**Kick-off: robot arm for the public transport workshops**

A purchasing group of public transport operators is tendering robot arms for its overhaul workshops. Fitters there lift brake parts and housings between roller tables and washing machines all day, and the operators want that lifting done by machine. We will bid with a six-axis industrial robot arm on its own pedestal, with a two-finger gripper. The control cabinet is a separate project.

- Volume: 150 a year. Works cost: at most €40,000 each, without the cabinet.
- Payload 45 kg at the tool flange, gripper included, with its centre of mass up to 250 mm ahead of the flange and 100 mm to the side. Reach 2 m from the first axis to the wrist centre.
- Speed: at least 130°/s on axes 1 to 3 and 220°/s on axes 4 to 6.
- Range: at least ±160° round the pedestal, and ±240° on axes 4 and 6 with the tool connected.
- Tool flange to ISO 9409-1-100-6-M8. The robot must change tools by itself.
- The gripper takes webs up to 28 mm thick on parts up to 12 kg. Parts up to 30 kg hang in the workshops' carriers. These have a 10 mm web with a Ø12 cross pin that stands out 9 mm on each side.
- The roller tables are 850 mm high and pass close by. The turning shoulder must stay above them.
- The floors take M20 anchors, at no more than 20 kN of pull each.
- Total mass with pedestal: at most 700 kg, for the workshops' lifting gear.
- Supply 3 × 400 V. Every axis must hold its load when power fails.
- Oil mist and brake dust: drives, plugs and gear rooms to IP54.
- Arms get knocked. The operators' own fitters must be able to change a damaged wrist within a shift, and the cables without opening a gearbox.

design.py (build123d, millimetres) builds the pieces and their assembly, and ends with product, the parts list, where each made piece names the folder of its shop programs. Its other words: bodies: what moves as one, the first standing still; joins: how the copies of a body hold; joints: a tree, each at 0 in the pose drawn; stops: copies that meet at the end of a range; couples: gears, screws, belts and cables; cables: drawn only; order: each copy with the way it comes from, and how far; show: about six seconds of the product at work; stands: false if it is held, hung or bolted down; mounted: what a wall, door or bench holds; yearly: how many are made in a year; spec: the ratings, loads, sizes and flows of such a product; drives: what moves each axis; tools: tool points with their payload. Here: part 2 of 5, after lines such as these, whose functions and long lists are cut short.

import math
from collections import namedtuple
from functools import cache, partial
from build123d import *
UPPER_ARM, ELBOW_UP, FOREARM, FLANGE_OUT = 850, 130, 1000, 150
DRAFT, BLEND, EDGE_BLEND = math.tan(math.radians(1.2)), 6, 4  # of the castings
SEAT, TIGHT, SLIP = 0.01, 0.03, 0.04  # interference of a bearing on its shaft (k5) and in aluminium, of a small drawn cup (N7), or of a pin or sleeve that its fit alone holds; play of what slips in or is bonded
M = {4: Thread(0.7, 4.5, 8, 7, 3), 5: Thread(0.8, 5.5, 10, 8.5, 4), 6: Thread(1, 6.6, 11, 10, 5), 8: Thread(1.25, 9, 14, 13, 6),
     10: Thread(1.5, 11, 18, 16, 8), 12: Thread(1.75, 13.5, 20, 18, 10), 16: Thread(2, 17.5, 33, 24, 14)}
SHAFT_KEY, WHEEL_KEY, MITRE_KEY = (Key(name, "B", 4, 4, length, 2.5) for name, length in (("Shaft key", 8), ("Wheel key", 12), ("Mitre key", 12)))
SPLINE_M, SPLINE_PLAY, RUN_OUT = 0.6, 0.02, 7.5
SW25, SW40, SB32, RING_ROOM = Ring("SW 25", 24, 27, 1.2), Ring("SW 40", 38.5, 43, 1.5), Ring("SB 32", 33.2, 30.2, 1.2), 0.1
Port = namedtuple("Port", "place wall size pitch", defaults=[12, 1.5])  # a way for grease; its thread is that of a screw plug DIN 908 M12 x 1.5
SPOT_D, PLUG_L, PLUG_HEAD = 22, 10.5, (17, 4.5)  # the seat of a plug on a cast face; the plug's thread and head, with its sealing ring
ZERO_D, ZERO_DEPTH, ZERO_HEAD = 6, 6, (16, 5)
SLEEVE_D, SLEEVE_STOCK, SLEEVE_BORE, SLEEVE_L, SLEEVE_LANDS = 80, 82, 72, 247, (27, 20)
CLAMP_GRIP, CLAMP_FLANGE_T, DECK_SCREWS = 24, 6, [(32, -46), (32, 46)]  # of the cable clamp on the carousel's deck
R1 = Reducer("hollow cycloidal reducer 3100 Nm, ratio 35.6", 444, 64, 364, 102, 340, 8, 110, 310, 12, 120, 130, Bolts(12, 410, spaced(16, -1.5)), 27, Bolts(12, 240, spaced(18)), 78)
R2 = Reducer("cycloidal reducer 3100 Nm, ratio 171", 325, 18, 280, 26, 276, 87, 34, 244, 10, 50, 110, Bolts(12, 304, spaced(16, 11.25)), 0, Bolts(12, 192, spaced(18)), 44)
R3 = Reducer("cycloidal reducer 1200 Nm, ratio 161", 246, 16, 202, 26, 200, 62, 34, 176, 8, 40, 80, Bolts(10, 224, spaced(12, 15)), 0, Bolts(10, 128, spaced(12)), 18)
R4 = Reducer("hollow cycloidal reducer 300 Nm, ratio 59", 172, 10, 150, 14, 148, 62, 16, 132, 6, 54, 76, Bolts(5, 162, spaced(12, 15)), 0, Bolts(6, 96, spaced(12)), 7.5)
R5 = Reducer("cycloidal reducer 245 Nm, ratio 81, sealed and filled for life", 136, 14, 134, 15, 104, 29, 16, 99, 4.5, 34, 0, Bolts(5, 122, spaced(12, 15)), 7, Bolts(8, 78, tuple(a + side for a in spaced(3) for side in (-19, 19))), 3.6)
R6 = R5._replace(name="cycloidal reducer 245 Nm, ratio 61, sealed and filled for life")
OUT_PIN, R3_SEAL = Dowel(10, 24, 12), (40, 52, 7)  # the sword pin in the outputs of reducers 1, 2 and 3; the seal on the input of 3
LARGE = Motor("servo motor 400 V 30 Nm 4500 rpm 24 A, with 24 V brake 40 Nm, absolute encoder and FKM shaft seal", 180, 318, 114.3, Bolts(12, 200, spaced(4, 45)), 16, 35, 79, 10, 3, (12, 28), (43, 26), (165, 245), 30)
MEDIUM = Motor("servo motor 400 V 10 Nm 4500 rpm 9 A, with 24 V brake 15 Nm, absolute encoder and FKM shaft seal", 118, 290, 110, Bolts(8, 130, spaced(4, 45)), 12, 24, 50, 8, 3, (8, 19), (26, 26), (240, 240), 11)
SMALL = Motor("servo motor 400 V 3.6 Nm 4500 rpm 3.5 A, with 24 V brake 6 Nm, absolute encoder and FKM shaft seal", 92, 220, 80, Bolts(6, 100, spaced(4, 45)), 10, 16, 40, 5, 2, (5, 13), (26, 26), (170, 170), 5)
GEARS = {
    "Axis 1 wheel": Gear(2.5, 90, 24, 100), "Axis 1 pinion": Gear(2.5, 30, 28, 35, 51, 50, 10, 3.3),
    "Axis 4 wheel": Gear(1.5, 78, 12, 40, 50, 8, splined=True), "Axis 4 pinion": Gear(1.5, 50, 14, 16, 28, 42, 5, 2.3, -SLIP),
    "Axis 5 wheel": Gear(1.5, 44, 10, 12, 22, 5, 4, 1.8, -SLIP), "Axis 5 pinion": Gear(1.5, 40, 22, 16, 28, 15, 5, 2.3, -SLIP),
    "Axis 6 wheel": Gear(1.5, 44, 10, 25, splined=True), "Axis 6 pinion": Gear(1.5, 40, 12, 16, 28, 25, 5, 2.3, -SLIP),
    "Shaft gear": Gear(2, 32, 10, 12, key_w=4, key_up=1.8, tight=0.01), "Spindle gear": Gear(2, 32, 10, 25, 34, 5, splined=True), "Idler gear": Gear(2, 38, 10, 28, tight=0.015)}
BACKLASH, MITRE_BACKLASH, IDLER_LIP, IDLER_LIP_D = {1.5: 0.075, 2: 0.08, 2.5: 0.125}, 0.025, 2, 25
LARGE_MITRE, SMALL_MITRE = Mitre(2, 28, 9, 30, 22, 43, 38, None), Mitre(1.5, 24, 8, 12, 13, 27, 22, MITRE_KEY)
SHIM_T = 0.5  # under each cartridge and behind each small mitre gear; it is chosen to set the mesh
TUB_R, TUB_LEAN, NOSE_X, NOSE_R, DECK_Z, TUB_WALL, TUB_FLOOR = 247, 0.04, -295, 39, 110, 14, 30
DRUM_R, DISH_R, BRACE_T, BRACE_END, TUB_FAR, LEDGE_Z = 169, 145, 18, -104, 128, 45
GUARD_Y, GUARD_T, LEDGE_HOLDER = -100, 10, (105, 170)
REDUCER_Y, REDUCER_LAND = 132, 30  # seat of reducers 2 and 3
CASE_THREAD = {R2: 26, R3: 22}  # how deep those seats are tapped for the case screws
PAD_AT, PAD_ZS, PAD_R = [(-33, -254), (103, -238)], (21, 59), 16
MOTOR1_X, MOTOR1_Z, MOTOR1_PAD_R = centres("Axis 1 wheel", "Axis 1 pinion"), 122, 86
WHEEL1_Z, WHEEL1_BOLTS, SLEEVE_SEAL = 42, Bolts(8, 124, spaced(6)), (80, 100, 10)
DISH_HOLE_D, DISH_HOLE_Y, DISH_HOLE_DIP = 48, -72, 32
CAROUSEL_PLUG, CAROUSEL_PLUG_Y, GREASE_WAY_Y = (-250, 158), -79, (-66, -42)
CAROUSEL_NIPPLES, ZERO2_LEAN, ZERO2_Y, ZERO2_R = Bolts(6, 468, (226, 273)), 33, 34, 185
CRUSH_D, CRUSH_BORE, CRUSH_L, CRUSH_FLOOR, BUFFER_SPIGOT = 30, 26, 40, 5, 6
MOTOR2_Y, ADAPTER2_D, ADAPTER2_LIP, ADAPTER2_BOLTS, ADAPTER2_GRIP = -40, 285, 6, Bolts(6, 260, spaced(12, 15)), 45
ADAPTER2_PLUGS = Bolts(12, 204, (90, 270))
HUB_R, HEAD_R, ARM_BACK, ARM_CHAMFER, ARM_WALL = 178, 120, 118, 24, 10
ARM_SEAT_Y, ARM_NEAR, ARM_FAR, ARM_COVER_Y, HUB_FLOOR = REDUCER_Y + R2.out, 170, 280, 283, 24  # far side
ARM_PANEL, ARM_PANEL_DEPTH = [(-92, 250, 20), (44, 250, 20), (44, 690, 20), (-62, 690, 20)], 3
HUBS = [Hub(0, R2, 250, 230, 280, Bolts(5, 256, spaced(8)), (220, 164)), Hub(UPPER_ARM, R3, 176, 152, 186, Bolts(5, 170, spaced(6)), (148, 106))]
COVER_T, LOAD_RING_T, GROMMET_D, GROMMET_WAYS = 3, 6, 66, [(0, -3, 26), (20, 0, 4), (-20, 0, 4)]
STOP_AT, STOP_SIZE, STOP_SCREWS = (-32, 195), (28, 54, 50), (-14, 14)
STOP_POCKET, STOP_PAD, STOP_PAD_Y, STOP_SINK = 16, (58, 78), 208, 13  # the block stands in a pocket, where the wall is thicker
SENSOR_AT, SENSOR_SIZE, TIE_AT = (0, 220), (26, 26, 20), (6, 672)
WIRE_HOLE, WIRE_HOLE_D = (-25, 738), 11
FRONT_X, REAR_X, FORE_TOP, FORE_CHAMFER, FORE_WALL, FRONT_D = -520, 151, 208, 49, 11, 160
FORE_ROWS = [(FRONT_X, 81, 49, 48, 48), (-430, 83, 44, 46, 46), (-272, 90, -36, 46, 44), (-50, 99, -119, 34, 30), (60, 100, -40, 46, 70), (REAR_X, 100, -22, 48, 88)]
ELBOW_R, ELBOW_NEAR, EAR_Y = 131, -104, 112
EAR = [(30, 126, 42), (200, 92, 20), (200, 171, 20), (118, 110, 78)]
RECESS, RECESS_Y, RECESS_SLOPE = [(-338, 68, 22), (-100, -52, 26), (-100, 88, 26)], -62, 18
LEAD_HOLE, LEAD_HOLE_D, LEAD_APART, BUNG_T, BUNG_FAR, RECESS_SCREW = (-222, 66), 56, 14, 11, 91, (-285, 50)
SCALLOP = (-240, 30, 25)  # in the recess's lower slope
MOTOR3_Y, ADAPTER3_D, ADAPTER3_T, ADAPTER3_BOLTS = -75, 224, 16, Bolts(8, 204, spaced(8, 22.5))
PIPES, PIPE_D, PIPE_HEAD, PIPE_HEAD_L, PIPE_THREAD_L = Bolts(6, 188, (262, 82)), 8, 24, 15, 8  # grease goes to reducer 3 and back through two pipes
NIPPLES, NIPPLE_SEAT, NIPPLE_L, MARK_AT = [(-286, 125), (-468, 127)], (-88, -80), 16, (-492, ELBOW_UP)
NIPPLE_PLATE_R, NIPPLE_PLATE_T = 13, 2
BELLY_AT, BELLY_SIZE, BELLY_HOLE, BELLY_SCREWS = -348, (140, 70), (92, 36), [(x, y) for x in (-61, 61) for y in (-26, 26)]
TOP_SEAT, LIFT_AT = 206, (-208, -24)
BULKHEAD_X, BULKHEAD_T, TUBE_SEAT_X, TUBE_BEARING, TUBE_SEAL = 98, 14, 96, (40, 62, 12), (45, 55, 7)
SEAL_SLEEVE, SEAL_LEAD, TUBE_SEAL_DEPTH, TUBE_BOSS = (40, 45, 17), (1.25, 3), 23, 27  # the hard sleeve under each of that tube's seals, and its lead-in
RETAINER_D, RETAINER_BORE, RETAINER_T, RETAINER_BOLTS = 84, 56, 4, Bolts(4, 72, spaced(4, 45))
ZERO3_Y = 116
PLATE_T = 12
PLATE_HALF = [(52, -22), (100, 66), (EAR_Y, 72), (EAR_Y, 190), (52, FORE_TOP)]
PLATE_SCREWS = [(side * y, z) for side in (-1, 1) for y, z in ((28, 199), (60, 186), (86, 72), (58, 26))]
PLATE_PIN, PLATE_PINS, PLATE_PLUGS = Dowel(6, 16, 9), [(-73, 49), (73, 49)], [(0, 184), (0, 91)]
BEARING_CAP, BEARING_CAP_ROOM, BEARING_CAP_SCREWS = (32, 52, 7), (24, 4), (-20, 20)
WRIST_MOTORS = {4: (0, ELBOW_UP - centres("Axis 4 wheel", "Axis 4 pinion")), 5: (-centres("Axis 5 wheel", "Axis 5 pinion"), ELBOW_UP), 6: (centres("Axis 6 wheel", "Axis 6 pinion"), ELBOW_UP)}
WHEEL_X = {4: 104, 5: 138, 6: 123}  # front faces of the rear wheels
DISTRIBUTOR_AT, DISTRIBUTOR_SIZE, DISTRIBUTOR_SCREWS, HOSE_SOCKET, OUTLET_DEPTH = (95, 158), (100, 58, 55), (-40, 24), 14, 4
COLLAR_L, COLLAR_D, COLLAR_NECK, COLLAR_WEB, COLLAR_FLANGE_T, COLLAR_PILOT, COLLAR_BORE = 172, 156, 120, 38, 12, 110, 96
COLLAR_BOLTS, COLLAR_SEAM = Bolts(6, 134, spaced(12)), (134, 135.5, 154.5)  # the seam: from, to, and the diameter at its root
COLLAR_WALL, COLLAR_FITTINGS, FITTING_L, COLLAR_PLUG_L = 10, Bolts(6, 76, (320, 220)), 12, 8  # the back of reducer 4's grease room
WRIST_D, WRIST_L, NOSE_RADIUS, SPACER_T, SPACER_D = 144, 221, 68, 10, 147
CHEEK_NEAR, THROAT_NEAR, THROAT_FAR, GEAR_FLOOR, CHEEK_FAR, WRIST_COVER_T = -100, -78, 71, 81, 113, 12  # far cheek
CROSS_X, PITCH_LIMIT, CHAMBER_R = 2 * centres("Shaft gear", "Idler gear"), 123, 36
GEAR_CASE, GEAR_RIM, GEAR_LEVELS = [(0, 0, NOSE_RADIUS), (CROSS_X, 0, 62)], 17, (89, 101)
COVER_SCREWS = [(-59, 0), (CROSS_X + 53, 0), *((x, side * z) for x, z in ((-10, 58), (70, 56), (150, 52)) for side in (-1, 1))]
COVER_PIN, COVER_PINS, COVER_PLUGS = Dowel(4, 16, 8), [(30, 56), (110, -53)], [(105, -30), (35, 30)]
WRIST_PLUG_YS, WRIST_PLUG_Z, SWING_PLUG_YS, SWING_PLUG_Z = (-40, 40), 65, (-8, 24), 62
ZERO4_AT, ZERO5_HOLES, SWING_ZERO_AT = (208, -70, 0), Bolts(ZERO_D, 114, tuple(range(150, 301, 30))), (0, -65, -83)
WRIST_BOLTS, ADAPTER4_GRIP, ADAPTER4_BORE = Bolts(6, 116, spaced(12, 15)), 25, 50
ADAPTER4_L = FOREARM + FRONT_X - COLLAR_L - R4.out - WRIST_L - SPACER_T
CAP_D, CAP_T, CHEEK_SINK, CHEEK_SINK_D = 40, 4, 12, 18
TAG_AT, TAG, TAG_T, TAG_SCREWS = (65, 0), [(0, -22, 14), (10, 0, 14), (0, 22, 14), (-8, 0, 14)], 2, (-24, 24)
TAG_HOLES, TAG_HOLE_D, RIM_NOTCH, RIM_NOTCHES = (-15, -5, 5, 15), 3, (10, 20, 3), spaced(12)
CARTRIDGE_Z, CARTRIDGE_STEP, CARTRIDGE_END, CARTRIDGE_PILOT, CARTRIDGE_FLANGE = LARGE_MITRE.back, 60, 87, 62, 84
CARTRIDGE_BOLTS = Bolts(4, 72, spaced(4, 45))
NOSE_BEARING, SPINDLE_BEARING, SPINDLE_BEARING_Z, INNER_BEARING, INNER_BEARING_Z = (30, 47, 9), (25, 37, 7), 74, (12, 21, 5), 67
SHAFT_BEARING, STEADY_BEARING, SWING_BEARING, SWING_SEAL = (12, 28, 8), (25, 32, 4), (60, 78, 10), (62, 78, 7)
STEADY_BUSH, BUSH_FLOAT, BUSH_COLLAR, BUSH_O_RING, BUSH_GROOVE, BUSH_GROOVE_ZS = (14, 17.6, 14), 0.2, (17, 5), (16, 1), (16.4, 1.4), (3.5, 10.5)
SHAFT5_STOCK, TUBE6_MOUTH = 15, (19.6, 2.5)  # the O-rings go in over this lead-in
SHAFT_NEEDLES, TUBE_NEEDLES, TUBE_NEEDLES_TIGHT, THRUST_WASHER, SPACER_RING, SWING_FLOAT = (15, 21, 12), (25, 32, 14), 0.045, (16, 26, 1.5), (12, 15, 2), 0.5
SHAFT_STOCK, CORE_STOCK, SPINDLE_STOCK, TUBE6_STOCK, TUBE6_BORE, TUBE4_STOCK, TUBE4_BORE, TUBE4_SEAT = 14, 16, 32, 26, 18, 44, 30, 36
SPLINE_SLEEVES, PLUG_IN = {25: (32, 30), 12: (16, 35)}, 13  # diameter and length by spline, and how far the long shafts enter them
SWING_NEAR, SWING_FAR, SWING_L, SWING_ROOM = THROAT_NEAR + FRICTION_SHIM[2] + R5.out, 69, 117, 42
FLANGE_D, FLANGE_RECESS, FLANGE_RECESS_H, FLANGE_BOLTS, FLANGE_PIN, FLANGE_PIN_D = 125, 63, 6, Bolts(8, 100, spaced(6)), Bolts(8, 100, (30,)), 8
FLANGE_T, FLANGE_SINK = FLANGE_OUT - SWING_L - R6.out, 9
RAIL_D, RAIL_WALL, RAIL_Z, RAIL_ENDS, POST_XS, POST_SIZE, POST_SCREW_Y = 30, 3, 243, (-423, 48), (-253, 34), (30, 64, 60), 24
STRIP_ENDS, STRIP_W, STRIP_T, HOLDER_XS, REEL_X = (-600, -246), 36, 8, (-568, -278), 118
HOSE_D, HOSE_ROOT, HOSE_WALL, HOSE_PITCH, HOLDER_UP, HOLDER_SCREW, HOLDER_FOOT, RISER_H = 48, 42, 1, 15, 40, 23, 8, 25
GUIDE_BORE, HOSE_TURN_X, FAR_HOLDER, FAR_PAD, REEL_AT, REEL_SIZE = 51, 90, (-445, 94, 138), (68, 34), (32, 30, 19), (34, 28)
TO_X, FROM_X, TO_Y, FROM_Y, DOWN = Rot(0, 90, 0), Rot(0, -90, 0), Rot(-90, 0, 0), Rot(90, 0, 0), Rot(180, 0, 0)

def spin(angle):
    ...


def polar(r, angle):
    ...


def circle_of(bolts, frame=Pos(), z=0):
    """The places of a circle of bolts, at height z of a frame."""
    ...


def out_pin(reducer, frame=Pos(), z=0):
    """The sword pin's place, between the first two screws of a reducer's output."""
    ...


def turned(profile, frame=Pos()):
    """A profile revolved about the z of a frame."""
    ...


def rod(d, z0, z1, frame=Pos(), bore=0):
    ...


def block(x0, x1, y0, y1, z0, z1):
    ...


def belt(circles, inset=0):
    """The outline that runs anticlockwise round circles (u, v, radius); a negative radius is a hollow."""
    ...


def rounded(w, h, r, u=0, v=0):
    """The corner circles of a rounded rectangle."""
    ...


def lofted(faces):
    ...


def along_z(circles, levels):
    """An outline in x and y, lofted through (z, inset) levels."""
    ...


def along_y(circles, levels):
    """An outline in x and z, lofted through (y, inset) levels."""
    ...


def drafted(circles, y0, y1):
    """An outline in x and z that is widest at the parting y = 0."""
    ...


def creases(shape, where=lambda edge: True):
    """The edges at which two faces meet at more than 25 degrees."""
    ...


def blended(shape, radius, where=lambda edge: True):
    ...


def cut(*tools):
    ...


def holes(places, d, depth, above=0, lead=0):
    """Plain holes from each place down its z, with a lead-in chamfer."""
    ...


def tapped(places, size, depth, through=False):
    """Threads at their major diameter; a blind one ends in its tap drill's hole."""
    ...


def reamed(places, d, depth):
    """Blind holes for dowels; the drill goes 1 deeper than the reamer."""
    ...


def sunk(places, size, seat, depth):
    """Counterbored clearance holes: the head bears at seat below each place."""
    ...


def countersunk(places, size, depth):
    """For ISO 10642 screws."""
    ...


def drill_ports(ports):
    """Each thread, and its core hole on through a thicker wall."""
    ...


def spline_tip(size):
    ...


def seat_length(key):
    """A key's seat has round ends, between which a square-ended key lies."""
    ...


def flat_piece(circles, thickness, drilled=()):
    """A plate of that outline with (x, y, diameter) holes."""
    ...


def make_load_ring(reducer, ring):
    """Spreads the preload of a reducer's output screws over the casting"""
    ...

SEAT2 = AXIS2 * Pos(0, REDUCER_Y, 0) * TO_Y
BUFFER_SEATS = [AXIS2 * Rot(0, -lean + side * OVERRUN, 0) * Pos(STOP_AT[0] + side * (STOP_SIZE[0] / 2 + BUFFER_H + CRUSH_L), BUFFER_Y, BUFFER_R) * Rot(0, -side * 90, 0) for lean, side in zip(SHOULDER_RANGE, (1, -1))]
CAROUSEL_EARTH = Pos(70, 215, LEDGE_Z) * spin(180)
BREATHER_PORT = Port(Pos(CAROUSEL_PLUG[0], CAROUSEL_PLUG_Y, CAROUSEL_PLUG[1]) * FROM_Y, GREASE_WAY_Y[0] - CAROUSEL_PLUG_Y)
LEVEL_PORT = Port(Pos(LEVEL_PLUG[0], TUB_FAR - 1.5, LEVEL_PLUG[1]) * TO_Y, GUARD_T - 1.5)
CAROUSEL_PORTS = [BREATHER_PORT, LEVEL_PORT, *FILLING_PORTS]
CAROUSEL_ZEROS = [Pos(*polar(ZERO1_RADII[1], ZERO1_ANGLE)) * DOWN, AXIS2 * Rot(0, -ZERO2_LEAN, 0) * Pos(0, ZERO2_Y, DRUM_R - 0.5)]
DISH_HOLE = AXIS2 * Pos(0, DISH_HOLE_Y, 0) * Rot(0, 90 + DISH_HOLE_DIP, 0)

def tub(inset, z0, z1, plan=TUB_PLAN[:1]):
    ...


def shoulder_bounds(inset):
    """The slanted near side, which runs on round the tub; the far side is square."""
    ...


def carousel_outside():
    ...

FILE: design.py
@cache
def carousel_room():
    """The gear room in the tub, which runs up into the neck, and on to the breather"""
    with BuildPart() as neck:
        add(along_y([(-190, 72, 14), (-88, 72, 14), (-88, 108, 14), (-202, 108, 14)], [(-TUB_R, 0), (TUB_FAR, 0)]))
        add(shoulder_bounds(TUB_WALL + 1), mode=Mode.INTERSECT)
    with BuildPart() as part:
        add(tub(TUB_WALL, TUB_FLOOR, DECK_Z - TUB_WALL))
        add([neck.part, along_y([(*CAROUSEL_PLUG, 7), (-203, 108, 10)], [(y, 0) for y in GREASE_WAY_Y])])
        cut(block(-400, 400, TUB_FAR - GUARD_T, 400, 0, 400))
        cut(*(rod(34, DECK_Z - TUB_WALL - 8, DECK_Z, p) for p in circle_of(LARGE.bolts, Pos(MOTOR1_X, 0))))
        add([rod(R1.pilot - 12, -6, TUB_FLOOR + 2), *(rod(14, TUB_FLOOR, TUB_FLOOR + 14, Pos(*polar(CAROUSEL_NIPPLES.pcd / 2 - 3, a))) for a in CAROUSEL_NIPPLES.angles)])
    return part.part


def dish_hole():
    """The way out for the leads of motor 2."""
    return rod(DISH_HOLE_D, DISH_R - 10, DRUM_R + 12, DISH_HOLE)


def make_carousel():
    with BuildPart() as part:
        add(carousel_outside())
        cut(carousel_room(), dish_hole())
        holes([DOWN], R1.pilot, R1.body + 2, lead=1)
        tapped(circle_of(R1.case_bolts, DOWN), 12, 22)
        holes([Pos(0, 0, DECK_Z - TUB_WALL - 1) * DOWN], SLEEVE_SEAL[1], SLEEVE_SEAL[2] + 1)
        holes([Pos(0, 0, DECK_Z + 1)], SLEEVE_STOCK + 4, TUB_WALL + 2)
        holes([Pos(MOTOR1_X, 0, MOTOR1_Z)], LARGE.pilot, MOTOR1_Z - DECK_Z + TUB_WALL + 1, lead=1)
        tapped(circle_of(LARGE.bolts, Pos(MOTOR1_X, 0, MOTOR1_Z)), 12, 22)
        holes([SEAT2], R2.pilot, REDUCER_LAND + 1, lead=1)
        tapped(circle_of(R2.case_bolts, SEAT2), 12, CASE_THREAD[R2])
        tapped(BUFFER_SEATS, 8, 14)
        tapped([CAROUSEL_EARTH], 5, 8)
        tapped([Pos(LEDGE_HOLDER[0] + side * HOLDER_SCREW, LEDGE_HOLDER[1], LEDGE_Z) for side in (-1, 1)], 6, 10)
        tapped([Pos(x, y, z) * FROM_Y for x, y in PAD_AT for z in PAD_ZS], 12, 15)
        tapped([Pos(x, y, DECK_Z) for x, y in DECK_SCREWS], 5, TUB_WALL, through=True)
        holes([BREATHER_PORT.place, LEVEL_PORT.place], SPOT_D, 0, above=30)
        drill_ports(CAROUSEL_PORTS)
        holes(CAROUSEL_ZEROS, ZERO_D, ZERO_DEPTH)
    return part.part


CRUSH_SLEEVE = [(M[8].clear / 2, 0), (CRUSH_D / 2, 0, 0.5), (CRUSH_D / 2, CRUSH_L, 0.3), (CRUSH_BORE / 2, CRUSH_L, 0.3), (CRUSH_BORE / 2, CRUSH_FLOOR), (M[8].clear / 2, CRUSH_FLOOR)]


def make_crush_sleeve():
    """A soft cup, screwed to a lug by its floor"""
    return turned(CRUSH_SLEEVE)


ADAPTER2_L = REDUCER_Y - R2.body - MOTOR2_Y
ADAPTER2 = [(LARGE.pilot / 2, 0, 1), (ADAPTER2_D / 2, 0, 1.5), (ADAPTER2_D / 2, -ADAPTER2_L - ADAPTER2_LIP, 1), (R2.pilot / 2, -ADAPTER2_L - ADAPTER2_LIP, 1), (R2.pilot / 2, -ADAPTER2_L),
            (R2.race / 2 - 4, -ADAPTER2_L, 1), (R2.race / 2 - 4, -ADAPTER2_L + 22), (R2.race / 2 - 22, -30), (LARGE.pilot / 2, -30)]
ADAPTER2_PORTS = [Port(p, 46) for p in circle_of(ADAPTER2_PLUGS)]


def make_shoulder_adapter():
    """A bell from motor 2 to the back of its reducer, on which its lip centres it; grease goes in at its lower plug, and a tenth is
    drawn off again at the upper one to leave air. The motor's seat is z = 0."""
    with BuildPart() as part:
        add(turned(ADAPTER2))
        tapped(circle_of(LARGE.bolts), 12, 22)
        sunk(circle_of(ADAPTER2_BOLTS), 6, ADAPTER2_L - ADAPTER2_GRIP, ADAPTER2_L)
        drill_ports(ADAPTER2_PORTS)
    return part.part


# ======== Upper arm

ARM_OUTLINE = [(0, 0, HUB_R), (ARM_BACK + 60, 165, -60), (ARM_BACK - HEAD_R, UPPER_ARM, HEAD_R)]
ARM_MID = (ARM_NEAR + ARM_FAR) / 2


def arm_face(x, z, y=ARM_NEAR + 1):
    return Pos(x, y, z) * FROM_Y


STOP_SEAT = arm_face(-15, 200) * belt(rounded(76, 68, 10))
STOP_FLOOR = arm_face(*STOP_AT, ARM_NEAR + 1 + STOP_POCKET)
STOP_HOLE = STOP_FLOOR * belt(rounded(*STOP_SIZE[:2], 6), -SLIP / 2)
ARM_EARTH = Pos(0, ARM_SEAT_Y + HUB_FLOOR, -68) * TO_Y * spin(-90)
ARM_ZEROS = [arm_face(*polar(ZERO2_R, 90 + ZERO2_LEAN), ARM_NEAR), Pos(ARM_BACK, ARM_MID, UPPER_ARM) * TO_X]


@cache
def arm_outside():
    with BuildPart() as part:
        add(along_y(ARM_OUTLINE, [(ARM_NEAR, ARM_CHAMFER), (ARM_NEAR + 26, 0.7), (ARM_MID, 0), (ARM_FAR - 26, 0.7), (ARM_FAR, ARM_CHAMFER)]))
        fillet(creases(part.part), 2 * BLEND)
        cut(along_y(ARM_PANEL, [(ARM_NEAR - 1, -4), (ARM_NEAR + ARM_PANEL_DEPTH, 10)]))
        for hub in HUBS:
            add(along_y([(0, hub.z, hub.boss / 2)], [(ARM_SEAT_Y, 0), (ARM_NEAR + 2, -2)]))
            add(along_y([(0, hub.z, hub.cover_d / 2)], [(ARM_FAR - 6, -1.5), (ARM_COVER_Y, 0)]))
    return part.part


@cache
def arm_room():
    """Hollow from hub to hub, with thick floors under the screws"""
    with BuildPart() as part:
        add(along_y(ARM_OUTLINE, [(ARM_NEAR + ARM_WALL + 2, ARM_CHAMFER + 4), (ARM_NEAR + 31, ARM_WALL + 1), (ARM_FAR - 31, ARM_WALL + 1), (ARM_FAR - ARM_WALL, ARM_CHAMFER + 6)]))
        fillet(creases(part.part), BLEND)
        cut(along_y(rounded(*STOP_PAD, 12, *STOP_AT), [(ARM_NEAR, -2), (STOP_PAD_Y, 0)]))
        for hub in HUBS:
            cut(along_y([(0, hub.z, hub.opening / 2)], [(ARM_NEAR, -20), (ARM_SEAT_Y + HUB_FLOOR + 2, -2)]))
            add(rod(hub.opening, ARM_FAR - ARM_WALL - 4, ARM_COVER_Y + 6, Pos(0, 0, hub.z) * TO_Y))
    return part.part


def make_upper_arm():
    with BuildPart() as part:
        add(arm_outside())
        cut(arm_room())
        for hub in HUBS:
            axis, bolts = Pos(0, 0, hub.z) * TO_Y, hub.reducer.out_bolts
            holes([arm_face(0, hub.z, ARM_SEAT_Y)], hub.reducer.spigot, 7, lead=1)
            holes([axis * Pos(0, 0, ARM_SEAT_Y + HUB_FLOOR)], hub.ring[0] + 1, 0, above=2)
            holes(circle_of(bolts, axis, ARM_SEAT_Y + HUB_FLOOR), M[bolts.size].clear, HUB_FLOOR)
            holes([out_pin(hub.reducer, axis, ARM_SEAT_Y + HUB_FLOOR)], OUT_PIN.d, HUB_FLOOR)
            tapped(circle_of(hub.cover_bolts, axis, ARM_COVER_Y), 5, 9)
        extrude(STOP_SEAT, 3, dir=(0, -1, 0), mode=Mode.SUBTRACT)
        holes([arm_face(*TIE_AT, ARM_NEAR + ARM_PANEL_DEPTH + 1)], 36, 0, above=5)
        holes([arm_face(*WIRE_HOLE, ARM_NEAR - 1)], WIRE_HOLE_D, 26)
        extrude(STOP_HOLE, STOP_POCKET, dir=(0, -1, 0), mode=Mode.SUBTRACT)
        tapped([STOP_FLOOR * Pos(0, z) for z in STOP_SCREWS], 12, STOP_PAD_Y - STOP_FLOOR.position.Y, through=True)
        reamed(ARM_ZEROS[:1], ZERO_D, ZERO_DEPTH)
        holes(ARM_ZEROS[1:], ZERO_D, ZERO_DEPTH)
        tapped([ARM_EARTH], 5, 8)
        tapped([arm_face(*SENSOR_AT), arm_face(*TIE_AT, ARM_NEAR + ARM_PANEL_DEPTH + 1)], 5, 14, through=True)
    return part.part


def make_arm_cover(hub):
    return flat_piece([(0, 0, hub.cover_d / 2)], COVER_T, [(0, 0, GROMMET_D), *((*polar(hub.cover_bolts.pcd / 2, a), M[5].clear) for a in hub.cover_bolts.angles)])


def make_hub_cover():
    return make_arm_cover(HUBS[0])


def make_head_cover():
    return make_arm_cover(HUBS[1])


def make_hub_ring():
    return make_load_ring(R2, HUBS[0].ring)


def make_head_ring():
    return make_load_ring(R3, HUBS[1].ring)


def make_stop_block():
    with BuildPart() as part:
        add(flat_piece(rounded(*STOP_SIZE[:2], 6), STOP_SIZE[2]))
        sunk([Pos(0, y, STOP_SIZE[2]) for y in STOP_SCREWS], 12, STOP_SINK, STOP_SIZE[2])
    return part.part


# ======== Forearm

SEAT3 = Pos(0, REDUCER_Y, 0) * TO_Y
ADAPTER3_SEAT = Pos(0, MOTOR3_Y + ADAPTER3_T, 0) * FROM_Y
FRONT = Pos(FRONT_X, 0, ELBOW_UP) * FROM_X
REAR = Pos(REAR_X, 0, 0) * TO_X * spin(90)  # its x and y are the forearm's y and z
BELLY_SLOPE = math.atan2(FORE_ROWS[1][2] - FORE_ROWS[2][2], FORE_ROWS[2][0] - FORE_ROWS[1][0])
BELLY = Pos(BELLY_AT, 0, FORE_ROWS[1][2] - (BELLY_AT - FORE_ROWS[1][0]) * math.tan(BELLY_SLOPE)) * Rot(0, math.degrees(BELLY_SLOPE), 0) * Pos(0, 0, 1.5) * DOWN
FOREARM_EARTH = Pos(110, EAR_Y, 92) * TO_Y * spin(-90)
GEAR_ROOM = [(*WRIST_MOTORS[4], 44), (*WRIST_MOTORS[6], 36), (0, ELBOW_UP, 64), (*WRIST_MOTORS[5], 36)]
TOP_SEATS = [*((x, POST_SIZE[0] + 4, POST_SIZE[1] + 20) for x in POST_XS), (REEL_X, 64, 44)]
TUBE_SEAT = Pos(TUBE_SEAT_X, 0, ELBOW_UP) * TO_X
FAR_FOOT = Pos(*FAR_HOLDER) * TO_Y
RECESS_SEAT = Pos(RECESS_SCREW[0], RECESS_Y, RECESS_SCREW[1]) * FROM_Y
NIPPLE_PLATE = [(x, z, NIPPLE_PLATE_R) for x, z in (MARK_AT, NIPPLES[1])]
NIPPLE_PLATE_SEAT = Pos(0, NIPPLE_SEAT[1] + NIPPLE_PLATE_T, 0) * FROM_Y  # its x and y are the forearm's x and z
FOREARM_ZERO = Pos(ELBOW_R - ZERO3_Y * DRAFT + 0.1, ZERO3_Y, 0) * TO_X

def forearm_section(x, half, under, across, up, inset=0):
    """Eight-sided, with a slight ridge above and below for draft."""
    half, top, under, k = half - inset, FORE_TOP - inset, under + 1.15 * inset, 0.6 * inset
    side = [(half - across + k, under + 1.5), (half, under + up - k), (half, top - FORE_CHAMFER + k), (half - FORE_CHAMFER + k, top - 1.2)]
    with BuildSketch() as section:
        Polygon((0, under), *side, (0, top), *((-y, z) for y, z in reversed(side)), align=None)
        fillet([corner for corner in section.vertices() if abs(corner.X) > 1], 2 * BLEND - inset / 2)
    return Plane.YZ.offset(x) * section.face()


@cache
def forearm_outside():
    with BuildPart() as part:
        add(lofted([forearm_section(*row) for row in FORE_ROWS]))
        cut(turned([(FRONT_D / 2 - 3, 5), (FRONT_D / 2 - 3, 0), (FRONT_D / 2 + 13, -86), (FRONT_D, -86), (FRONT_D, 5)], FRONT))
        add(drafted(EAR, -EAR_Y, EAR_Y) & block(-100, REAR_X, -200, 200, 0, 300))
        add([drafted([(0, 0, ELBOW_R)], ELBOW_NEAR, REDUCER_Y), FAR_FOOT * along_z(rounded(*FAR_PAD, 8), [(-18, -1), (0, 0)])])
        cut(blended(along_y(RECESS, [(ELBOW_NEAR - 1, -4), (RECESS_Y, RECESS_SLOPE)]), EDGE_BLEND - 1, lambda edge: edge.center().Y > RECESS_Y - 1))
        cut(along_y([SCALLOP], [(ELBOW_NEAR - 1, -3), (RECESS_Y, 0)]))
    return part.part


@cache
def forearm_room():
    """The hollow from the collar to the bulkhead"""
    with BuildPart() as part:
        add(lofted([forearm_section(*row, FORE_WALL) for row in FORE_ROWS]))
        add(rod(2 * (ELBOW_R - FORE_WALL - 5), -50, REDUCER_Y - REDUCER_LAND, TO_Y))
        cut(block(BULKHEAD_X - BULKHEAD_T, 200, -200, 200, -200, 300), rod(300, -24, 5, FRONT))
        cut(along_y(RECESS, [(ELBOW_NEAR, -FORE_WALL - 6), (RECESS_Y + FORE_WALL, RECESS_SLOPE - 7)]))
        cut(along_y([SCALLOP], [(ELBOW_NEAR, -FORE_WALL - 3), (RECESS_Y + FORE_WALL - 1, 3 - FORE_WALL)]))
        cut(rod(2 * ELBOW_R - 8, -18, 80, ADAPTER3_SEAT), rod(RETAINER_D, -TUBE_BOSS, 2, TUBE_SEAT))
        cut(rod(LEAD_HOLE_D + 12, -EAR_Y, RECESS_Y + FORE_WALL - 0.5, Pos(LEAD_HOLE[0], 0, LEAD_HOLE[1]) * TO_Y))
        add([rod(COLLAR_BORE + 4, -30, 6, FRONT), rod(ADAPTER3_BOLTS.pcd - 22, -22, 60, ADAPTER3_SEAT), *(rod(PIPE_D + 6, -22, 60, p) for p in circle_of(PIPES, ADAPTER3_SEAT))])
        add(rod(LEAD_HOLE_D, -EAR_Y, EAR_Y, Pos(LEAD_HOLE[0], 0, LEAD_HOLE[1]) * TO_Y))
    return part.part


@cache
def gear_room():
    """Behind the bulkhead, for the three pairs of spur gears"""
    with BuildPart() as part:
        add(REAR * along_z(GEAR_ROOM, [(BULKHEAD_X - REAR_X, 1), (6, 0)]))
        cut(rod(ADAPTER3_D + 22, -10, 80, ADAPTER3_SEAT))
    return part.part


def forearm_seats():
    """For the dress pack and the lifting eye above; for the belly cover, with its window, below."""
    return [*(along_z(rounded(length, width, 10, x), [(TOP_SEAT, 0), (FORE_TOP + 2, 0)]) for x, length, width in TOP_SEATS), rod(22, TOP_SEAT, FORE_TOP + 2, Pos(*LIFT_AT)),
            BELLY * along_z(rounded(BELLY_SIZE[0] + 4, BELLY_SIZE[1] + 4, 10), [(0, 0), (5, 0)]), BELLY * along_z(rounded(*BELLY_HOLE, 12), [(-16, 0), (1, 0)])]


def make_forearm():
    with BuildPart() as part:
        add(forearm_outside())
        cut(forearm_room(), gear_room())
        holes([SEAT3], R3.pilot, REDUCER_Y - 60, lead=1)
        tapped(circle_of(R3.case_bolts, SEAT3), 10, CASE_THREAD[R3])
        holes([ADAPTER3_SEAT], ADAPTER3_D, 0, above=60)
        tapped(circle_of(ADAPTER3_BOLTS, ADAPTER3_SEAT), 8, 13)
        holes([FRONT], COLLAR_PILOT, 7, lead=1)
        tapped(circle_of(COLLAR_BOLTS, FRONT), 6, 15)
        holes([TUBE_SEAT], RETAINER_D + 1, 0, above=BULKHEAD_X - TUBE_SEAT_X)
        holes([TUBE_SEAT], TUBE_BEARING[1] - TIGHT, TUBE_BEARING[2])
        holes([TUBE_SEAT], TUBE_SEAL[1], TUBE_SEAL_DEPTH)
        holes([TUBE_SEAT], TUBE4_STOCK + 6, TUBE_BOSS + 2)
        tapped(circle_of(RETAINER_BOLTS, TUBE_SEAT), 4, 10)
        tapped([REAR * Pos(y, z) for y, z in PLATE_SCREWS], 6, 13)
        reamed([REAR * Pos(y, z) for y, z in PLATE_PINS], PLATE_PIN.d, PLATE_PIN.sunk)
        cut(*forearm_seats())
        tapped([Pos(x, side * POST_SCREW_Y, TOP_SEAT) for x in POST_XS for side in (-1, 1)], 6, 14, through=True)
        tapped([Pos(REEL_X + side * HOLDER_SCREW, 0, TOP_SEAT) for side in (-1, 1)], 6, 9)
        tapped([FAR_FOOT * Pos(side * HOLDER_SCREW, 0) for side in (-1, 1)], 6, 19, through=True)
        tapped([RECESS_SEAT], 5, FORE_WALL, through=True)
        holes([FOREARM_ZERO], ZERO_D, ZERO_DEPTH)
        tapped([Pos(*LIFT_AT, TOP_SEAT)], 10, 14, through=True)
        tapped([BELLY * Pos(x, y) for x, y in BELLY_SCREWS], 5, 15, through=True)
        rear_nipple = Pos(NIPPLES[0][0], NIPPLE_SEAT[0], NIPPLES[0][1]) * FROM_Y
        holes([rear_nipple], SPOT_D, 0, above=8)
        cut(NIPPLE_PLATE_SEAT * along_z(NIPPLE_PLATE, [(0, -1), (8, -1)]))
        tapped([rear_nipple, *(NIPPLE_PLATE_SEAT * Pos(x, z) for x, z, _ in NIPPLE_PLATE)], 6, 14, through=True)
        cut(Pos(DISTRIBUTOR_AT[0], EAR_Y - 1, DISTRIBUTOR_AT[1]) * TO_Y * along_z(rounded(DISTRIBUTOR_SIZE[0] + 4, DISTRIBUTOR_SIZE[1] + 4, 10), [(0, 0), (3, 0)]))
        tapped([Pos(DISTRIBUTOR_AT[0] + x, EAR_Y - 1, DISTRIBUTOR_AT[1]) * TO_Y for x in DISTRIBUTOR_SCREWS], 5, 10)
        tapped([FOREARM_EARTH], 5, 8)
    return part.part


ADAPTER3 = [(MEDIUM.pilot / 2, 0, 1), ((ADAPTER3_D - 2 * SLIP) / 2, 0, 1), ((ADAPTER3_D - 2 * SLIP) / 2, -ADAPTER3_T, 1), (MEDIUM.pilot / 2, -ADAPTER3_T, 1)]


def make_elbow_adapter():
    with BuildPart() as part:
        add(turned(ADAPTER3))
        tapped(circle_of(MEDIUM.bolts), 8, ADAPTER3_T, through=True)
        holes(circle_of(PIPES), PIPE_HEAD + 1, ADAPTER3_T)
        sunk(circle_of(ADAPTER3_BOLTS), 8, 7, ADAPTER3_T)
    return part.part


PLATE_OUTLINE = [*PLATE_HALF, *((-y, z) for y, z in reversed(PLATE_HALF))]
PLATE_PORTS = [Port(Pos(y, z, PLATE_T), PLATE_T) for y, z in PLATE_PLUGS]


def make_motor_plate():
    """Closes the gear room, and carries the wrist motors and the one bearing that locates the shaft of axis 5."""
    with BuildPart() as part:
        with BuildSketch():
            Polygon(*PLATE_OUTLINE, align=None)
        extrude(amount=PLATE_T)
        for y, z in WRIST_MOTORS.values():
            holes([Pos(y, z, PLATE_T)], SMALL.pilot, PLATE_T, lead=0.5)
            tapped(circle_of(SMALL.bolts, Pos(y, z, PLATE_T)), 6, PLATE_T, through=True)
        sunk([Pos(y, z, PLATE_T) for y, z in PLATE_SCREWS], 6, 6.5, PLATE_T)
        reamed([Pos(y, z) * DOWN for y, z in PLATE_PINS], PLATE_PIN.d, PLATE_PIN.length - PLATE_PIN.sunk + 1)
        drill_ports(PLATE_PORTS)
        holes([Pos(0, ELBOW_UP, PLATE_T)], SHAFT_BEARING[1], SHAFT_BEARING[2], lead=0.5)
        holes([Pos(0, ELBOW_UP, PLATE_T)], BEARING_CAP_ROOM[0], PLATE_T)
        tapped([Pos(0, ELBOW_UP + z, PLATE_T) for z in BEARING_CAP_SCREWS], 4, PLATE_T, through=True)
    return part.part


def make_bearing_cap():
    """Holds that bearing's outer ring against its lip"""
    with BuildPart() as part:
        add(flat_piece(rounded(*BEARING_CAP[:2], 8), BEARING_CAP[2], [(0, y, M[4].clear) for y in BEARING_CAP_SCREWS]))
        holes([DOWN], *BEARING_CAP_ROOM)
    return part.part


def make_bearing_retainer():
    """Holds the bearing of the tube of axis 4 in the bulkhead"""
    with BuildPart() as part:
        add(rod(RETAINER_D, 0, RETAINER_T, bore=RETAINER_BORE))
        countersunk(circle_of(RETAINER_BOLTS, z=RETAINER_T), 4, RETAINER_T)
    return part.part


def make_belly_cover():
    return flat_piece(rounded(*BELLY_SIZE, 10), COVER_T, [(x, y, M[5].clear) for x, y in BELLY_SCREWS])


def make_nipple_plate():
    """The oval under the front nipple and the mastering stud."""
    return flat_piece(NIPPLE_PLATE, NIPPLE_PLATE_T, [(x, y, M[6].clear) for x, y, _ in NIPPLE_PLATE])


COLLAR_FLOOR, COLLAR_SEAL_Z = COLLAR_WEB + COLLAR_WALL, COLLAR_WEB + COLLAR_WALL - TUBE_SEAL[2]
COLLAR = [(COLLAR_BORE / 2, -6, 1), ((COLLAR_PILOT - 2 * SLIP) / 2, -6, 1), ((COLLAR_PILOT - 2 * SLIP) / 2, 0), (FRONT_D / 2, 0, 1), (FRONT_D / 2, COLLAR_FLANGE_T), (COLLAR_NECK / 2, COLLAR_FLANGE_T),
          (COLLAR_NECK / 2, COLLAR_WEB), (COLLAR_D / 2, COLLAR_WEB), (COLLAR_D / 2, COLLAR_L - COLLAR_FLANGE_T), (R4.flange_d / 2, COLLAR_L - COLLAR_FLANGE_T), (R4.flange_d / 2, COLLAR_L, 1),
          (R4.pilot / 2, COLLAR_L, 1), (R4.pilot / 2, COLLAR_FLOOR), (TUBE_SEAL[1] / 2, COLLAR_FLOOR, 0.5), (TUBE_SEAL[1] / 2, COLLAR_SEAL_Z), (TUBE4_STOCK / 2 + 2, COLLAR_SEAL_Z),
          (TUBE4_STOCK / 2 + 2, COLLAR_WEB), (COLLAR_BORE / 2, COLLAR_WEB)]
COLLAR_PORTS = [Port(place, COLLAR_WALL) for place in circle_of(COLLAR_BOLTS, z=COLLAR_FLOOR)]


def make_collar():
    """Houses reducer 4 and its grease; the screws of its rear flange go in through tapped holes in its web, which screw plugs then close."""
    with BuildPart() as part:
        add(turned(COLLAR))
        holes(circle_of(COLLAR_BOLTS, z=COLLAR_FLANGE_T), M[6].clear, COLLAR_FLANGE_T)
        drill_ports(COLLAR_PORTS)
        cut(rod(FRONT_D, *COLLAR_SEAM[:2], bore=COLLAR_SEAM[2]))
        tapped(circle_of(COLLAR_FITTINGS, z=COLLAR_FLOOR), 6, COLLAR_WALL, through=True)
        tapped(circle_of(R4.case_bolts, z=COLLAR_L), 5, COLLAR_FLANGE_T, through=True)
    return part.part


# ======== Wrist

WRIST_BACK = Pos(WRIST_L, 0, 0) * TO_X
CARTRIDGES = {"input": Pos(CROSS_X, 0, 0) * TO_X, "cross": Pos(CROSS_X, 0, 0) * TO_Y, "trunnion": TO_Y}
CHEEK, COVER_SEAT = Pos(0, CHEEK_NEAR, 0) * FROM_Y, Pos(0, CHEEK_FAR, 0) * TO_Y
IDLER_AT, WRIST_ZERO = Pos(CROSS_X / 2, 0, 0) * TO_Y, Pos(*ZERO4_AT) * FROM_Y
WRIST_NOTCHES = [WRIST_BACK * spin(a) * Pos(WRIST_D / 2 + 1, 0, -RIM_NOTCH[2]) * belt(rounded(*RIM_NOTCH[:2], 4)) for a in RIM_NOTCHES]
# Each chamber has a way in and a way out
WRIST_PORTS = [Port(Pos(CROSS_X, y, WRIST_PLUG_Z), WRIST_PLUG_Z - CHAMBER_R + 1) for y in WRIST_PLUG_YS]
SWING_PORTS = [Port(Pos(0, y, SWING_PLUG_Z), SWING_PLUG_Z - SWING_ROOM + 1) for y in SWING_PLUG_YS]
COVER_PORTS = [Port(Pos(x, y, WRIST_COVER_T), WRIST_COVER_T) for x, y in COVER_PLUGS]


@cache
def wrist_throat():
    """The room in which the swinging body goes through its range."""
    slope, clear, tip_r = math.radians(180 - PITCH_LIMIT), NOSE_RADIUS + 4, 40
    tip = (clear + tip_r) / math.sin(slope)
    far = (clear - 10 + 100 * math.cos(slope)) / math.sin(slope)
    return along_y([(-90, -100, 10), (far, -100, 10), (tip, 0, -tip_r), (far, 100, 10), (-90, 100, 10)], [(THROAT_NEAR, 0), (THROAT_FAR, 0)])


@cache
def wrist_outside():
    side = [(0, 0, NOSE_RADIUS), (WRIST_L + 40, 0, WRIST_D / 2 + 1.5)]
    with BuildPart() as part:
        add(along_y(side, [(CHEEK_NEAR, 7), (CHEEK_NEAR + 6, 2), (0, 0), (GEAR_FLOOR - 3, 1.6)]))
        add(turned([(0, -80), (130, -80), (130, 80), (104, 138), (WRIST_D / 2 + 2, 205), (WRIST_D / 2, WRIST_L), (0, WRIST_L)], TO_X), mode=Mode.INTERSECT)
        add(along_y(GEAR_CASE, [(10, 1.9), (CHEEK_FAR, 4)]))
    return part.part


@cache
def wrist_room():
    """The chamber of the nested mitre gears"""
    with BuildPart() as part:
        add([rod(2 * CHAMBER_R, -64, CARTRIDGE_STEP, CARTRIDGES["cross"]), rod(2 * CHAMBER_R - 2, 0, CARTRIDGE_STEP, CARTRIDGES["input"])])
    return part.part


def make_wrist_housing():
    with BuildPart() as part:
        add(wrist_outside())
        cut(wrist_throat(), wrist_room(), along_y(GEAR_CASE, [(GEAR_FLOOR, GEAR_RIM), (CHEEK_FAR + 1, GEAR_RIM)]))
        for name, frame in CARTRIDGES.items():
            holes([frame * Pos(0, 0, GEAR_FLOOR)], CARTRIDGE_PILOT, GEAR_FLOOR - CARTRIDGE_STEP + 1, lead=0.5)
            tapped(circle_of(CARTRIDGE_BOLTS, frame, GEAR_FLOOR), 4, GEAR_FLOOR - THROAT_FAR, through=name == "trunnion")
        holes([IDLER_AT * Pos(0, 0, GEAR_FLOOR)], SHAFT_BEARING[0], GEAR_FLOOR - THROAT_FAR)
        tapped([COVER_SEAT * Pos(x, y) for x, y in COVER_SCREWS], 5, 12)
        reamed([COVER_SEAT * Pos(x, y) for x, y in COVER_PINS], COVER_PIN.d, COVER_PIN.sunk)
        tapped(circle_of(WRIST_BOLTS, WRIST_BACK), 6, 13)
        cut(*(extrude(notch, RIM_NOTCH[2], dir=(1, 0, 0), mode=Mode.PRIVATE) for notch in WRIST_NOTCHES))
        holes(circle_of(R5.out_bolts, CHEEK), CHEEK_SINK_D, CHEEK_SINK)
        holes(circle_of(R5.out_bolts, CHEEK), M[8].clear, THROAT_NEAR - CHEEK_NEAR)
        holes([CHEEK], CAP_D + 1, CAP_T)
        holes([CHEEK], R5.hub, THROAT_NEAR - CHEEK_NEAR)
        tapped([CHEEK * Pos(TAG_AT[0], TAG_AT[1] + y) for y in TAG_SCREWS], 4, 9)
        holes([port.place for port in WRIST_PORTS], SPOT_D, 0, above=10)
        drill_ports(WRIST_PORTS)
        holes([WRIST_ZERO], ZERO_HEAD[0] + 2, 0, above=10)
        reamed([WRIST_ZERO, *circle_of(ZERO5_HOLES, CHEEK)], ZERO_D, ZERO_DEPTH)
    return part.part


def make_wrist_cover():
    """Closes the far cheek, and carries the outer ends of its three shafts; y is the wrist's -z"""
    with BuildPart() as part:
        add(flat_piece([(x, y, r - 4) for x, y, r in GEAR_CASE], WRIST_COVER_T))
        holes([Pos(x, 0) * DOWN for x in (0, CROSS_X)], SHAFT_BEARING[1], SHAFT_BEARING[2], lead=0.5)
        holes([Pos(x, 0) * DOWN for x in (0, CROSS_X)], 22, SHAFT_BEARING[2] + 1)
        holes([Pos(CROSS_X / 2, 0) * DOWN], SHAFT_BEARING[0], SHAFT_BEARING[2], lead=0.5)
        holes([Pos(x, y, WRIST_COVER_T) for x, y in COVER_SCREWS], M[5].clear, WRIST_COVER_T)
        holes([Pos(x, y, WRIST_COVER_T) for x, y in COVER_PINS], COVER_PIN.d, WRIST_COVER_T)
        drill_ports(COVER_PORTS)
    return part.part


CAP_END = CHEEK_NEAR - THROAT_NEAR - 5
CAP = [(0, 0), (CAP_D / 2, 0, 0.5), (CAP_D / 2, -CAP_T), ((R5.hub - SLIP) / 2, -CAP_T), ((R5.hub - SLIP) / 2, CAP_END, 1), (0, CAP_END)]


def make_pilot_cap():
    """Centres reducer 5 in the near cheek; bonded in, it is pushed out warm through the reducer's input."""
    return turned(CAP)


def make_cheek_plate():
    return flat_piece(TAG, TAG_T, [*((0, y, M[4].clear) for y in TAG_SCREWS), *((x, 0, TAG_HOLE_D) for x in TAG_HOLES)])


SPACER = [(CARTRIDGE_FLANGE / 2, 0, 0.5), (SPACER_D / 2, 0, 1), (SPACER_D / 2, SPACER_T, 1), (CARTRIDGE_FLANGE / 2, SPACER_T, 0.5)]


def make_spacer_ring():
    with BuildPart() as part:
        add(turned(SPACER))
        holes(circle_of(WRIST_BOLTS, z=SPACER_T), M[6].clear, SPACER_T)
    return part.part


ADAPTER4 = [(ADAPTER4_BORE / 2, -3, 0.5), ((CARTRIDGE_FLANGE - SLIP) / 2, -3, 0.5), ((CARTRIDGE_FLANGE - SLIP) / 2, 0), (WRIST_D / 2, 0, 0.5), (WRIST_D / 2, ADAPTER4_L, 1),
            (R4.spigot / 2, ADAPTER4_L, 1), (R4.spigot / 2, ADAPTER4_L - 7), (ADAPTER4_BORE / 2, ADAPTER4_L - 7)]


def make_wrist_adapter():
    with BuildPart() as part:
        add(turned(ADAPTER4))
        sunk(circle_of(WRIST_BOLTS, z=ADAPTER4_L), 6, ADAPTER4_L - ADAPTER4_GRIP, ADAPTER4_L)
        tapped(circle_of(R4.out_bolts, z=ADAPTER4_L), 6, 15)
    return part.part


SEAT5, SEAT6, SWING_ZERO = Pos(0, SWING_NEAR, 0) * FROM_Y, Pos(0, 0, -SWING_L) * DOWN, Pos(*SWING_ZERO_AT) * FROM_Y


@cache
def swing_outside():
    with BuildPart() as part:
        add(drafted([(0, 0, NOSE_RADIUS)], SWING_NEAR, SWING_FAR))
        add(turned([(0, -8), (NOSE_RADIUS - 8, -8), (NOSE_RADIUS - 1, -SWING_L + 45), (NOSE_RADIUS - 1, -SWING_L), (0, -SWING_L)]))
    return part.part


def swing_room():
    return rod(2 * SWING_ROOM, SWING_NEAR - 8, CARTRIDGE_STEP - SWING_BEARING[2] - 6, TO_Y)


def make_swing_body():
    with BuildPart() as part:
        add(swing_outside())
        cut(swing_room())
        holes([SEAT5], R5.flange_d + 6, 0, above=10)
        holes([SEAT5], R5.pilot, R5.body + 3, lead=0.5)
        tapped(circle_of(R5.case_bolts, SEAT5), 5, 12)
        far = Pos(0, SWING_FAR, 0) * TO_Y
        holes([far], SWING_BEARING[1] - TIGHT, SWING_FAR - CARTRIDGE_STEP + SWING_FLOAT + SWING_BEARING[2], lead=0.5)
        holes([far], SWING_BEARING[1] - 6, 30)
        holes([SEAT6], R6.pilot, SWING_L - GEAR_FLOOR, lead=0.5)
        holes([DOWN * Pos(0, 0, GEAR_FLOOR)], CARTRIDGE_PILOT, GEAR_FLOOR - 25, lead=0.5)
        tapped(circle_of(CARTRIDGE_BOLTS, DOWN, GEAR_FLOOR), 4, 10)
        tapped(circle_of(R6.case_bolts, SEAT6), 5, 12)
        holes([port.place for port in SWING_PORTS], SPOT_D, 0, above=10)
        drill_ports(SWING_PORTS)
        holes([SWING_ZERO], ZERO_HEAD[0] + 2, 0, above=10)
        reamed([SWING_ZERO], ZERO_D, ZERO_DEPTH)
    return part.part


NOSE_SEAT, REAR_SEAT, CARTRIDGE_FACE = (NOSE_BEARING[1] - SEAT) / 2, (SPINDLE_BEARING[1] - SEAT) / 2, GEAR_FLOOR + SHIM_T
CARTRIDGE = [(NOSE_SEAT, CARTRIDGE_Z, 0.5), ((SWING_BEARING[0] + SEAT) / 2, CARTRIDGE_Z, 1), ((SWING_BEARING[0] + SEAT) / 2, CARTRIDGE_STEP), ((CARTRIDGE_PILOT - SLIP) / 2, CARTRIDGE_STEP, 0.4),
             ((CARTRIDGE_PILOT - SLIP) / 2, CARTRIDGE_FACE), ((CARTRIDGE_FLANGE - SLIP) / 2, CARTRIDGE_FACE), ((CARTRIDGE_FLANGE - SLIP) / 2, CARTRIDGE_END, 0.5), (REAR_SEAT, CARTRIDGE_END, 0.5),
             (REAR_SEAT, SPINDLE_BEARING_Z), (17, SPINDLE_BEARING_Z), (17, CARTRIDGE_STEP), (21, CARTRIDGE_STEP), (21, CARTRIDGE_Z + NOSE_BEARING[2]), (NOSE_SEAT, CARTRIDGE_Z + NOSE_BEARING[2])]


def make_cartridge():
    """Carries a large mitre gear on two bearings; z runs from the gears' apex"""
    with BuildPart() as part:
        add(turned(CARTRIDGE))
        countersunk(circle_of(CARTRIDGE_BOLTS, z=CARTRIDGE_END), 4, CARTRIDGE_END - CARTRIDGE_FACE)
    return part.part


def make_cartridge_shim():
    """The middle one of a set of thicknesses"""
    return flat_piece([(0, 0, CARTRIDGE_FLANGE / 2 - 0.5)], SHIM_T, [(0, 0, CARTRIDGE_PILOT + 0.5), *((*polar(CARTRIDGE_BOLTS.pcd / 2, a), M[4].clear) for a in CARTRIDGE_BOLTS.angles)])


FLANGE = [(0, -FLANGE_RECESS_H), (FLANGE_RECESS / 2, -FLANGE_RECESS_H), (FLANGE_RECESS / 2, 0, 0.5), (FLANGE_D / 2, 0, 1), (FLANGE_D / 2, -FLANGE_T, 1), ((R6.hub - SLIP) / 2, -FLANGE_T),
          ((R6.hub - SLIP) / 2, -FLANGE_T - 5, 1), (0, -FLANGE_T - 5)]
FLANGE_ZERO = Pos(0, FLANGE_D / 2, -FLANGE_T / 2) * TO_Y


def make_tool_flange():
    """ISO 9409-1-100-6-M8; its face is z = 0."""
    with BuildPart() as part:
        add(turned(FLANGE))
        sunk(circle_of(R6.out_bolts), 8, FLANGE_SINK, FLANGE_T)
        tapped(circle_of(FLANGE_BOLTS), 8, FLANGE_T, through=True)
        holes(circle_of(FLANGE_PIN), FLANGE_PIN_D, FLANGE_T)
        holes([FLANGE_ZERO], ZERO_D, ZERO_DEPTH)
    return part.part



# keys: (diameter, key, z); splines: (size, the shaft's end, the shoulder behind the neck); rings: (ring, the face that it holds, which side of it);
# hard: the length on which needles run; centre: the thread in the rear end, and its depth
Shaft = namedtuple("Shaft", "profile keys splines rings hard centre", defaults=[(), (), (), None, None])

# In the wrist, z runs from the mitre gears' apex
SMALL_KEY_Z, SPINDLE_FRONT = SMALL_MITRE.front + MITRE_KEY.length / 2, SMALL_MITRE.back + 1
JOURNAL = (SMALL_MITRE.back + SHIM_T, SPINDLE_FRONT + SHAFT_NEEDLES[2] + 2)
SPINDLE_RING_Z, SPINDLE_TAIL, SPINDLE_END = SPINDLE_BEARING_Z + SPINDLE_BEARING[2], GEAR_LEVELS[0] - GEARS["Spindle gear"].hub_l, GEAR_LEVELS[1] - THRUST_WASHER[2] - 0.2
INPUT_TAIL, PITCH_ENDS, SHAFT_END = INNER_BEARING_Z + INNER_BEARING[2], (SWING_NEAR - 6, SWING_NEAR + R5.body + 3), CHEEK_FAR + SHAFT_BEARING[2]
INPUT_END = INPUT_TAIL + SPLINE_SLEEVES[12][1] - PLUG_IN - 2

# In the forearm, z is its x. The three long shafts stay in it, and their splines plug into the wrist, which comes off with reducer 4
FRONT_OF = {4: FRONT_X - COLLAR_L + R4.body - TUBE4_SEAT, 5: CROSS_X - FOREARM + INPUT_END + 2, 6: CROSS_X - FOREARM + SPINDLE_TAIL + SPLINE_SLEEVES[25][1] - PLUG_IN}
SHOULDER_OF = {4: FRONT_OF[4] + TUBE4_SEAT + 4, **{axis: FRONT_OF[axis] + PLUG_IN + 1 + RUN_OUT for axis in (5, 6)}}
WHEEL_BACK = {axis: x + GEARS[f"Axis {axis} wheel"].width for axis, x in WHEEL_X.items()}
END_OF = {4: WHEEL_BACK[4] + 4, 5: REAR_X + PLATE_T - 0.5, 6: WHEEL_BACK[6] + 3.5}
STEADY_X, NEEDLES_X, BUSH_X = FRONT_OF[4] + 4, TUBE_SEAT_X + 1, -310  # the bush halves the free length of the shaft of axis 5
BUSH_COLLAR_XS = (BUSH_X - BUSH_FLOAT - BUSH_COLLAR[1], BUSH_X + STEADY_BUSH[2] + BUSH_FLOAT)
SLEEVE_SHOULDERS = (FRONT_X - COLLAR_WEB, TUBE_SEAT_X - TUBE_BEARING[2] - SEAL_SLEEVE[2])  # the rear sleeve also backs the tube's bearing


def stepped(z0, steps, bore=0, front=None, rear=None, mouth=None):
    """A shaft from z0, of (diameter, where it ends) steps; front and rear: (diameter, depth) of a bearing's recess in a hollow one; mouth: those of a lead-in at its rear."""
    starts, z1 = [z0, *(z for _, z in steps)], steps[-1][1]
    outside = [corner for (d, end), start in zip(steps, starts) for corner in ((d / 2, start), (d / 2, end))]
    recess = lambda sizes, z, inward: [(sizes[0] / 2, z, 0.3), (sizes[0] / 2, z + inward * sizes[1]), (bore / 2, z + inward * sizes[1])] if sizes else [(bore / 2, z)]
    back = [(mouth[0] / 2, z1), (bore / 2, z1 - mouth[1])] if mouth else recess(rear, z1, -1)
    return [(*outside[0], 0.4), *outside[1:-1], (*outside[-1], 0.4), *back, *reversed(recess(front, z0, 1))]


SHAFT_NOSE = [(SMALL_MITRE.bore - SLIP, JOURNAL[0]), (SHAFT_NEEDLES[0] - SEAT, JOURNAL[1])]
SHAFT_TAIL = [(CORE_STOCK, GEAR_LEVELS[1]), (12 + SEAT, SHAFT_END)]
NOSE_KEY, TAIL_KEY = (SMALL_MITRE.bore, MITRE_KEY, SMALL_KEY_Z), (12, SHAFT_KEY, GEAR_LEVELS[1] + seat_length(SHAFT_KEY) / 2)
SHAFTS = {
    "Axis 4 tube": Shaft(
        stepped(FRONT_OF[4], [(spline_tip(40), SHOULDER_OF[4]), (40 - SLIP, SLEEVE_SHOULDERS[0] - SEAL_SLEEVE[2]), (40 + TIGHT, SLEEVE_SHOULDERS[0]),
                              (TUBE4_STOCK, SLEEVE_SHOULDERS[1]), (40 + SEAT, TUBE_SEAT_X), (spline_tip(40), END_OF[4])],
                TUBE4_BORE, (STEADY_BEARING[1] - SEAT, STEADY_X + STEADY_BEARING[2] - FRONT_OF[4]), (TUBE_NEEDLES[1] - TUBE_NEEDLES_TIGHT, END_OF[4] - NEEDLES_X)),
        splines=[(40, FRONT_OF[4], SHOULDER_OF[4]), (40, END_OF[4], TUBE_SEAT_X)], rings=[(SB32, STEADY_X, -1), (SW40, WHEEL_BACK[4], 1)]),
    "Axis 6 tube": Shaft(
        stepped(FRONT_OF[6], [(spline_tip(25), SHOULDER_OF[6]), (25 + SEAT, STEADY_X + STEADY_BEARING[2]), (TUBE6_STOCK, NEEDLES_X - 4), (25 - SEAT, NEEDLES_X + TUBE_NEEDLES[2] + 1), (spline_tip(25), END_OF[6])],
                TUBE6_BORE, mouth=TUBE6_MOUTH),
        splines=[(25, FRONT_OF[6], SHOULDER_OF[6]), (25, END_OF[6], NEEDLES_X + TUBE_NEEDLES[2] + 1)], rings=[(SW25, STEADY_X, -1), (SW25, WHEEL_X[6], -1), (SW25, WHEEL_BACK[6], 1)],
        hard=(NEEDLES_X - 2, NEEDLES_X + TUBE_NEEDLES[2] + 1)),
    "Axis 5 shaft": Shaft(stepped(FRONT_OF[5], [(spline_tip(12), SHOULDER_OF[5]), (STEADY_BUSH[0], BUSH_COLLAR_XS[1] + BUSH_COLLAR[1]), (SHAFT5_STOCK, WHEEL_X[5]), (12 + SEAT, END_OF[5])]),
                          [(12, WHEEL_KEY, WHEEL_X[5] + seat_length(WHEEL_KEY) / 2)], [(12, FRONT_OF[5], SHOULDER_OF[5])], centre=(5, 13.5)),
    "Spindle": Shaft(
        stepped(SPINDLE_FRONT, [(spline_tip(30), LARGE_MITRE.back), (30 + SEAT, CARTRIDGE_Z + NOSE_BEARING[2] + 1), (SPINDLE_STOCK, SPINDLE_BEARING_Z), (25 + SEAT, SPINDLE_TAIL), (spline_tip(25), SPINDLE_END)],
                TUBE6_BORE, (SHAFT_NEEDLES[1] - SEAT, INPUT_TAIL - SPINDLE_FRONT)),
        splines=[(30, SPINDLE_FRONT, LARGE_MITRE.back), (25, SPINDLE_END, SPINDLE_TAIL)], rings=[(SW25, SPINDLE_RING_Z, 1)]),
    "Input shaft": Shaft(stepped(SMALL_MITRE.front, [*SHAFT_NOSE, (CORE_STOCK, INNER_BEARING_Z), (12 + SEAT, INPUT_TAIL), (spline_tip(12), INPUT_END)]), [NOSE_KEY], [(12, INPUT_END, INPUT_TAIL)], hard=JOURNAL),
    "Cross shaft": Shaft(stepped(SMALL_MITRE.front, [*SHAFT_NOSE, *SHAFT_TAIL]), [NOSE_KEY, TAIL_KEY], hard=JOURNAL),
    "Pitch shaft": Shaft(stepped(PITCH_ENDS[0], [(spline_tip(12), PITCH_ENDS[1]), (SHAFT_STOCK, JOURNAL[0]), SHAFT_NOSE[1], *SHAFT_TAIL]), [TAIL_KEY], [(12, *PITCH_ENDS)], hard=JOURNAL),
    "Idler pin": Shaft(stepped(THROAT_FAR + 1, [(12 - SLIP, GEAR_FLOOR), (17, GEAR_LEVELS[0] + IDLER_LIP), (12 + SEAT, CHEEK_FAR - 2), (12 - SLIP, CHEEK_FAR + 7)]))}
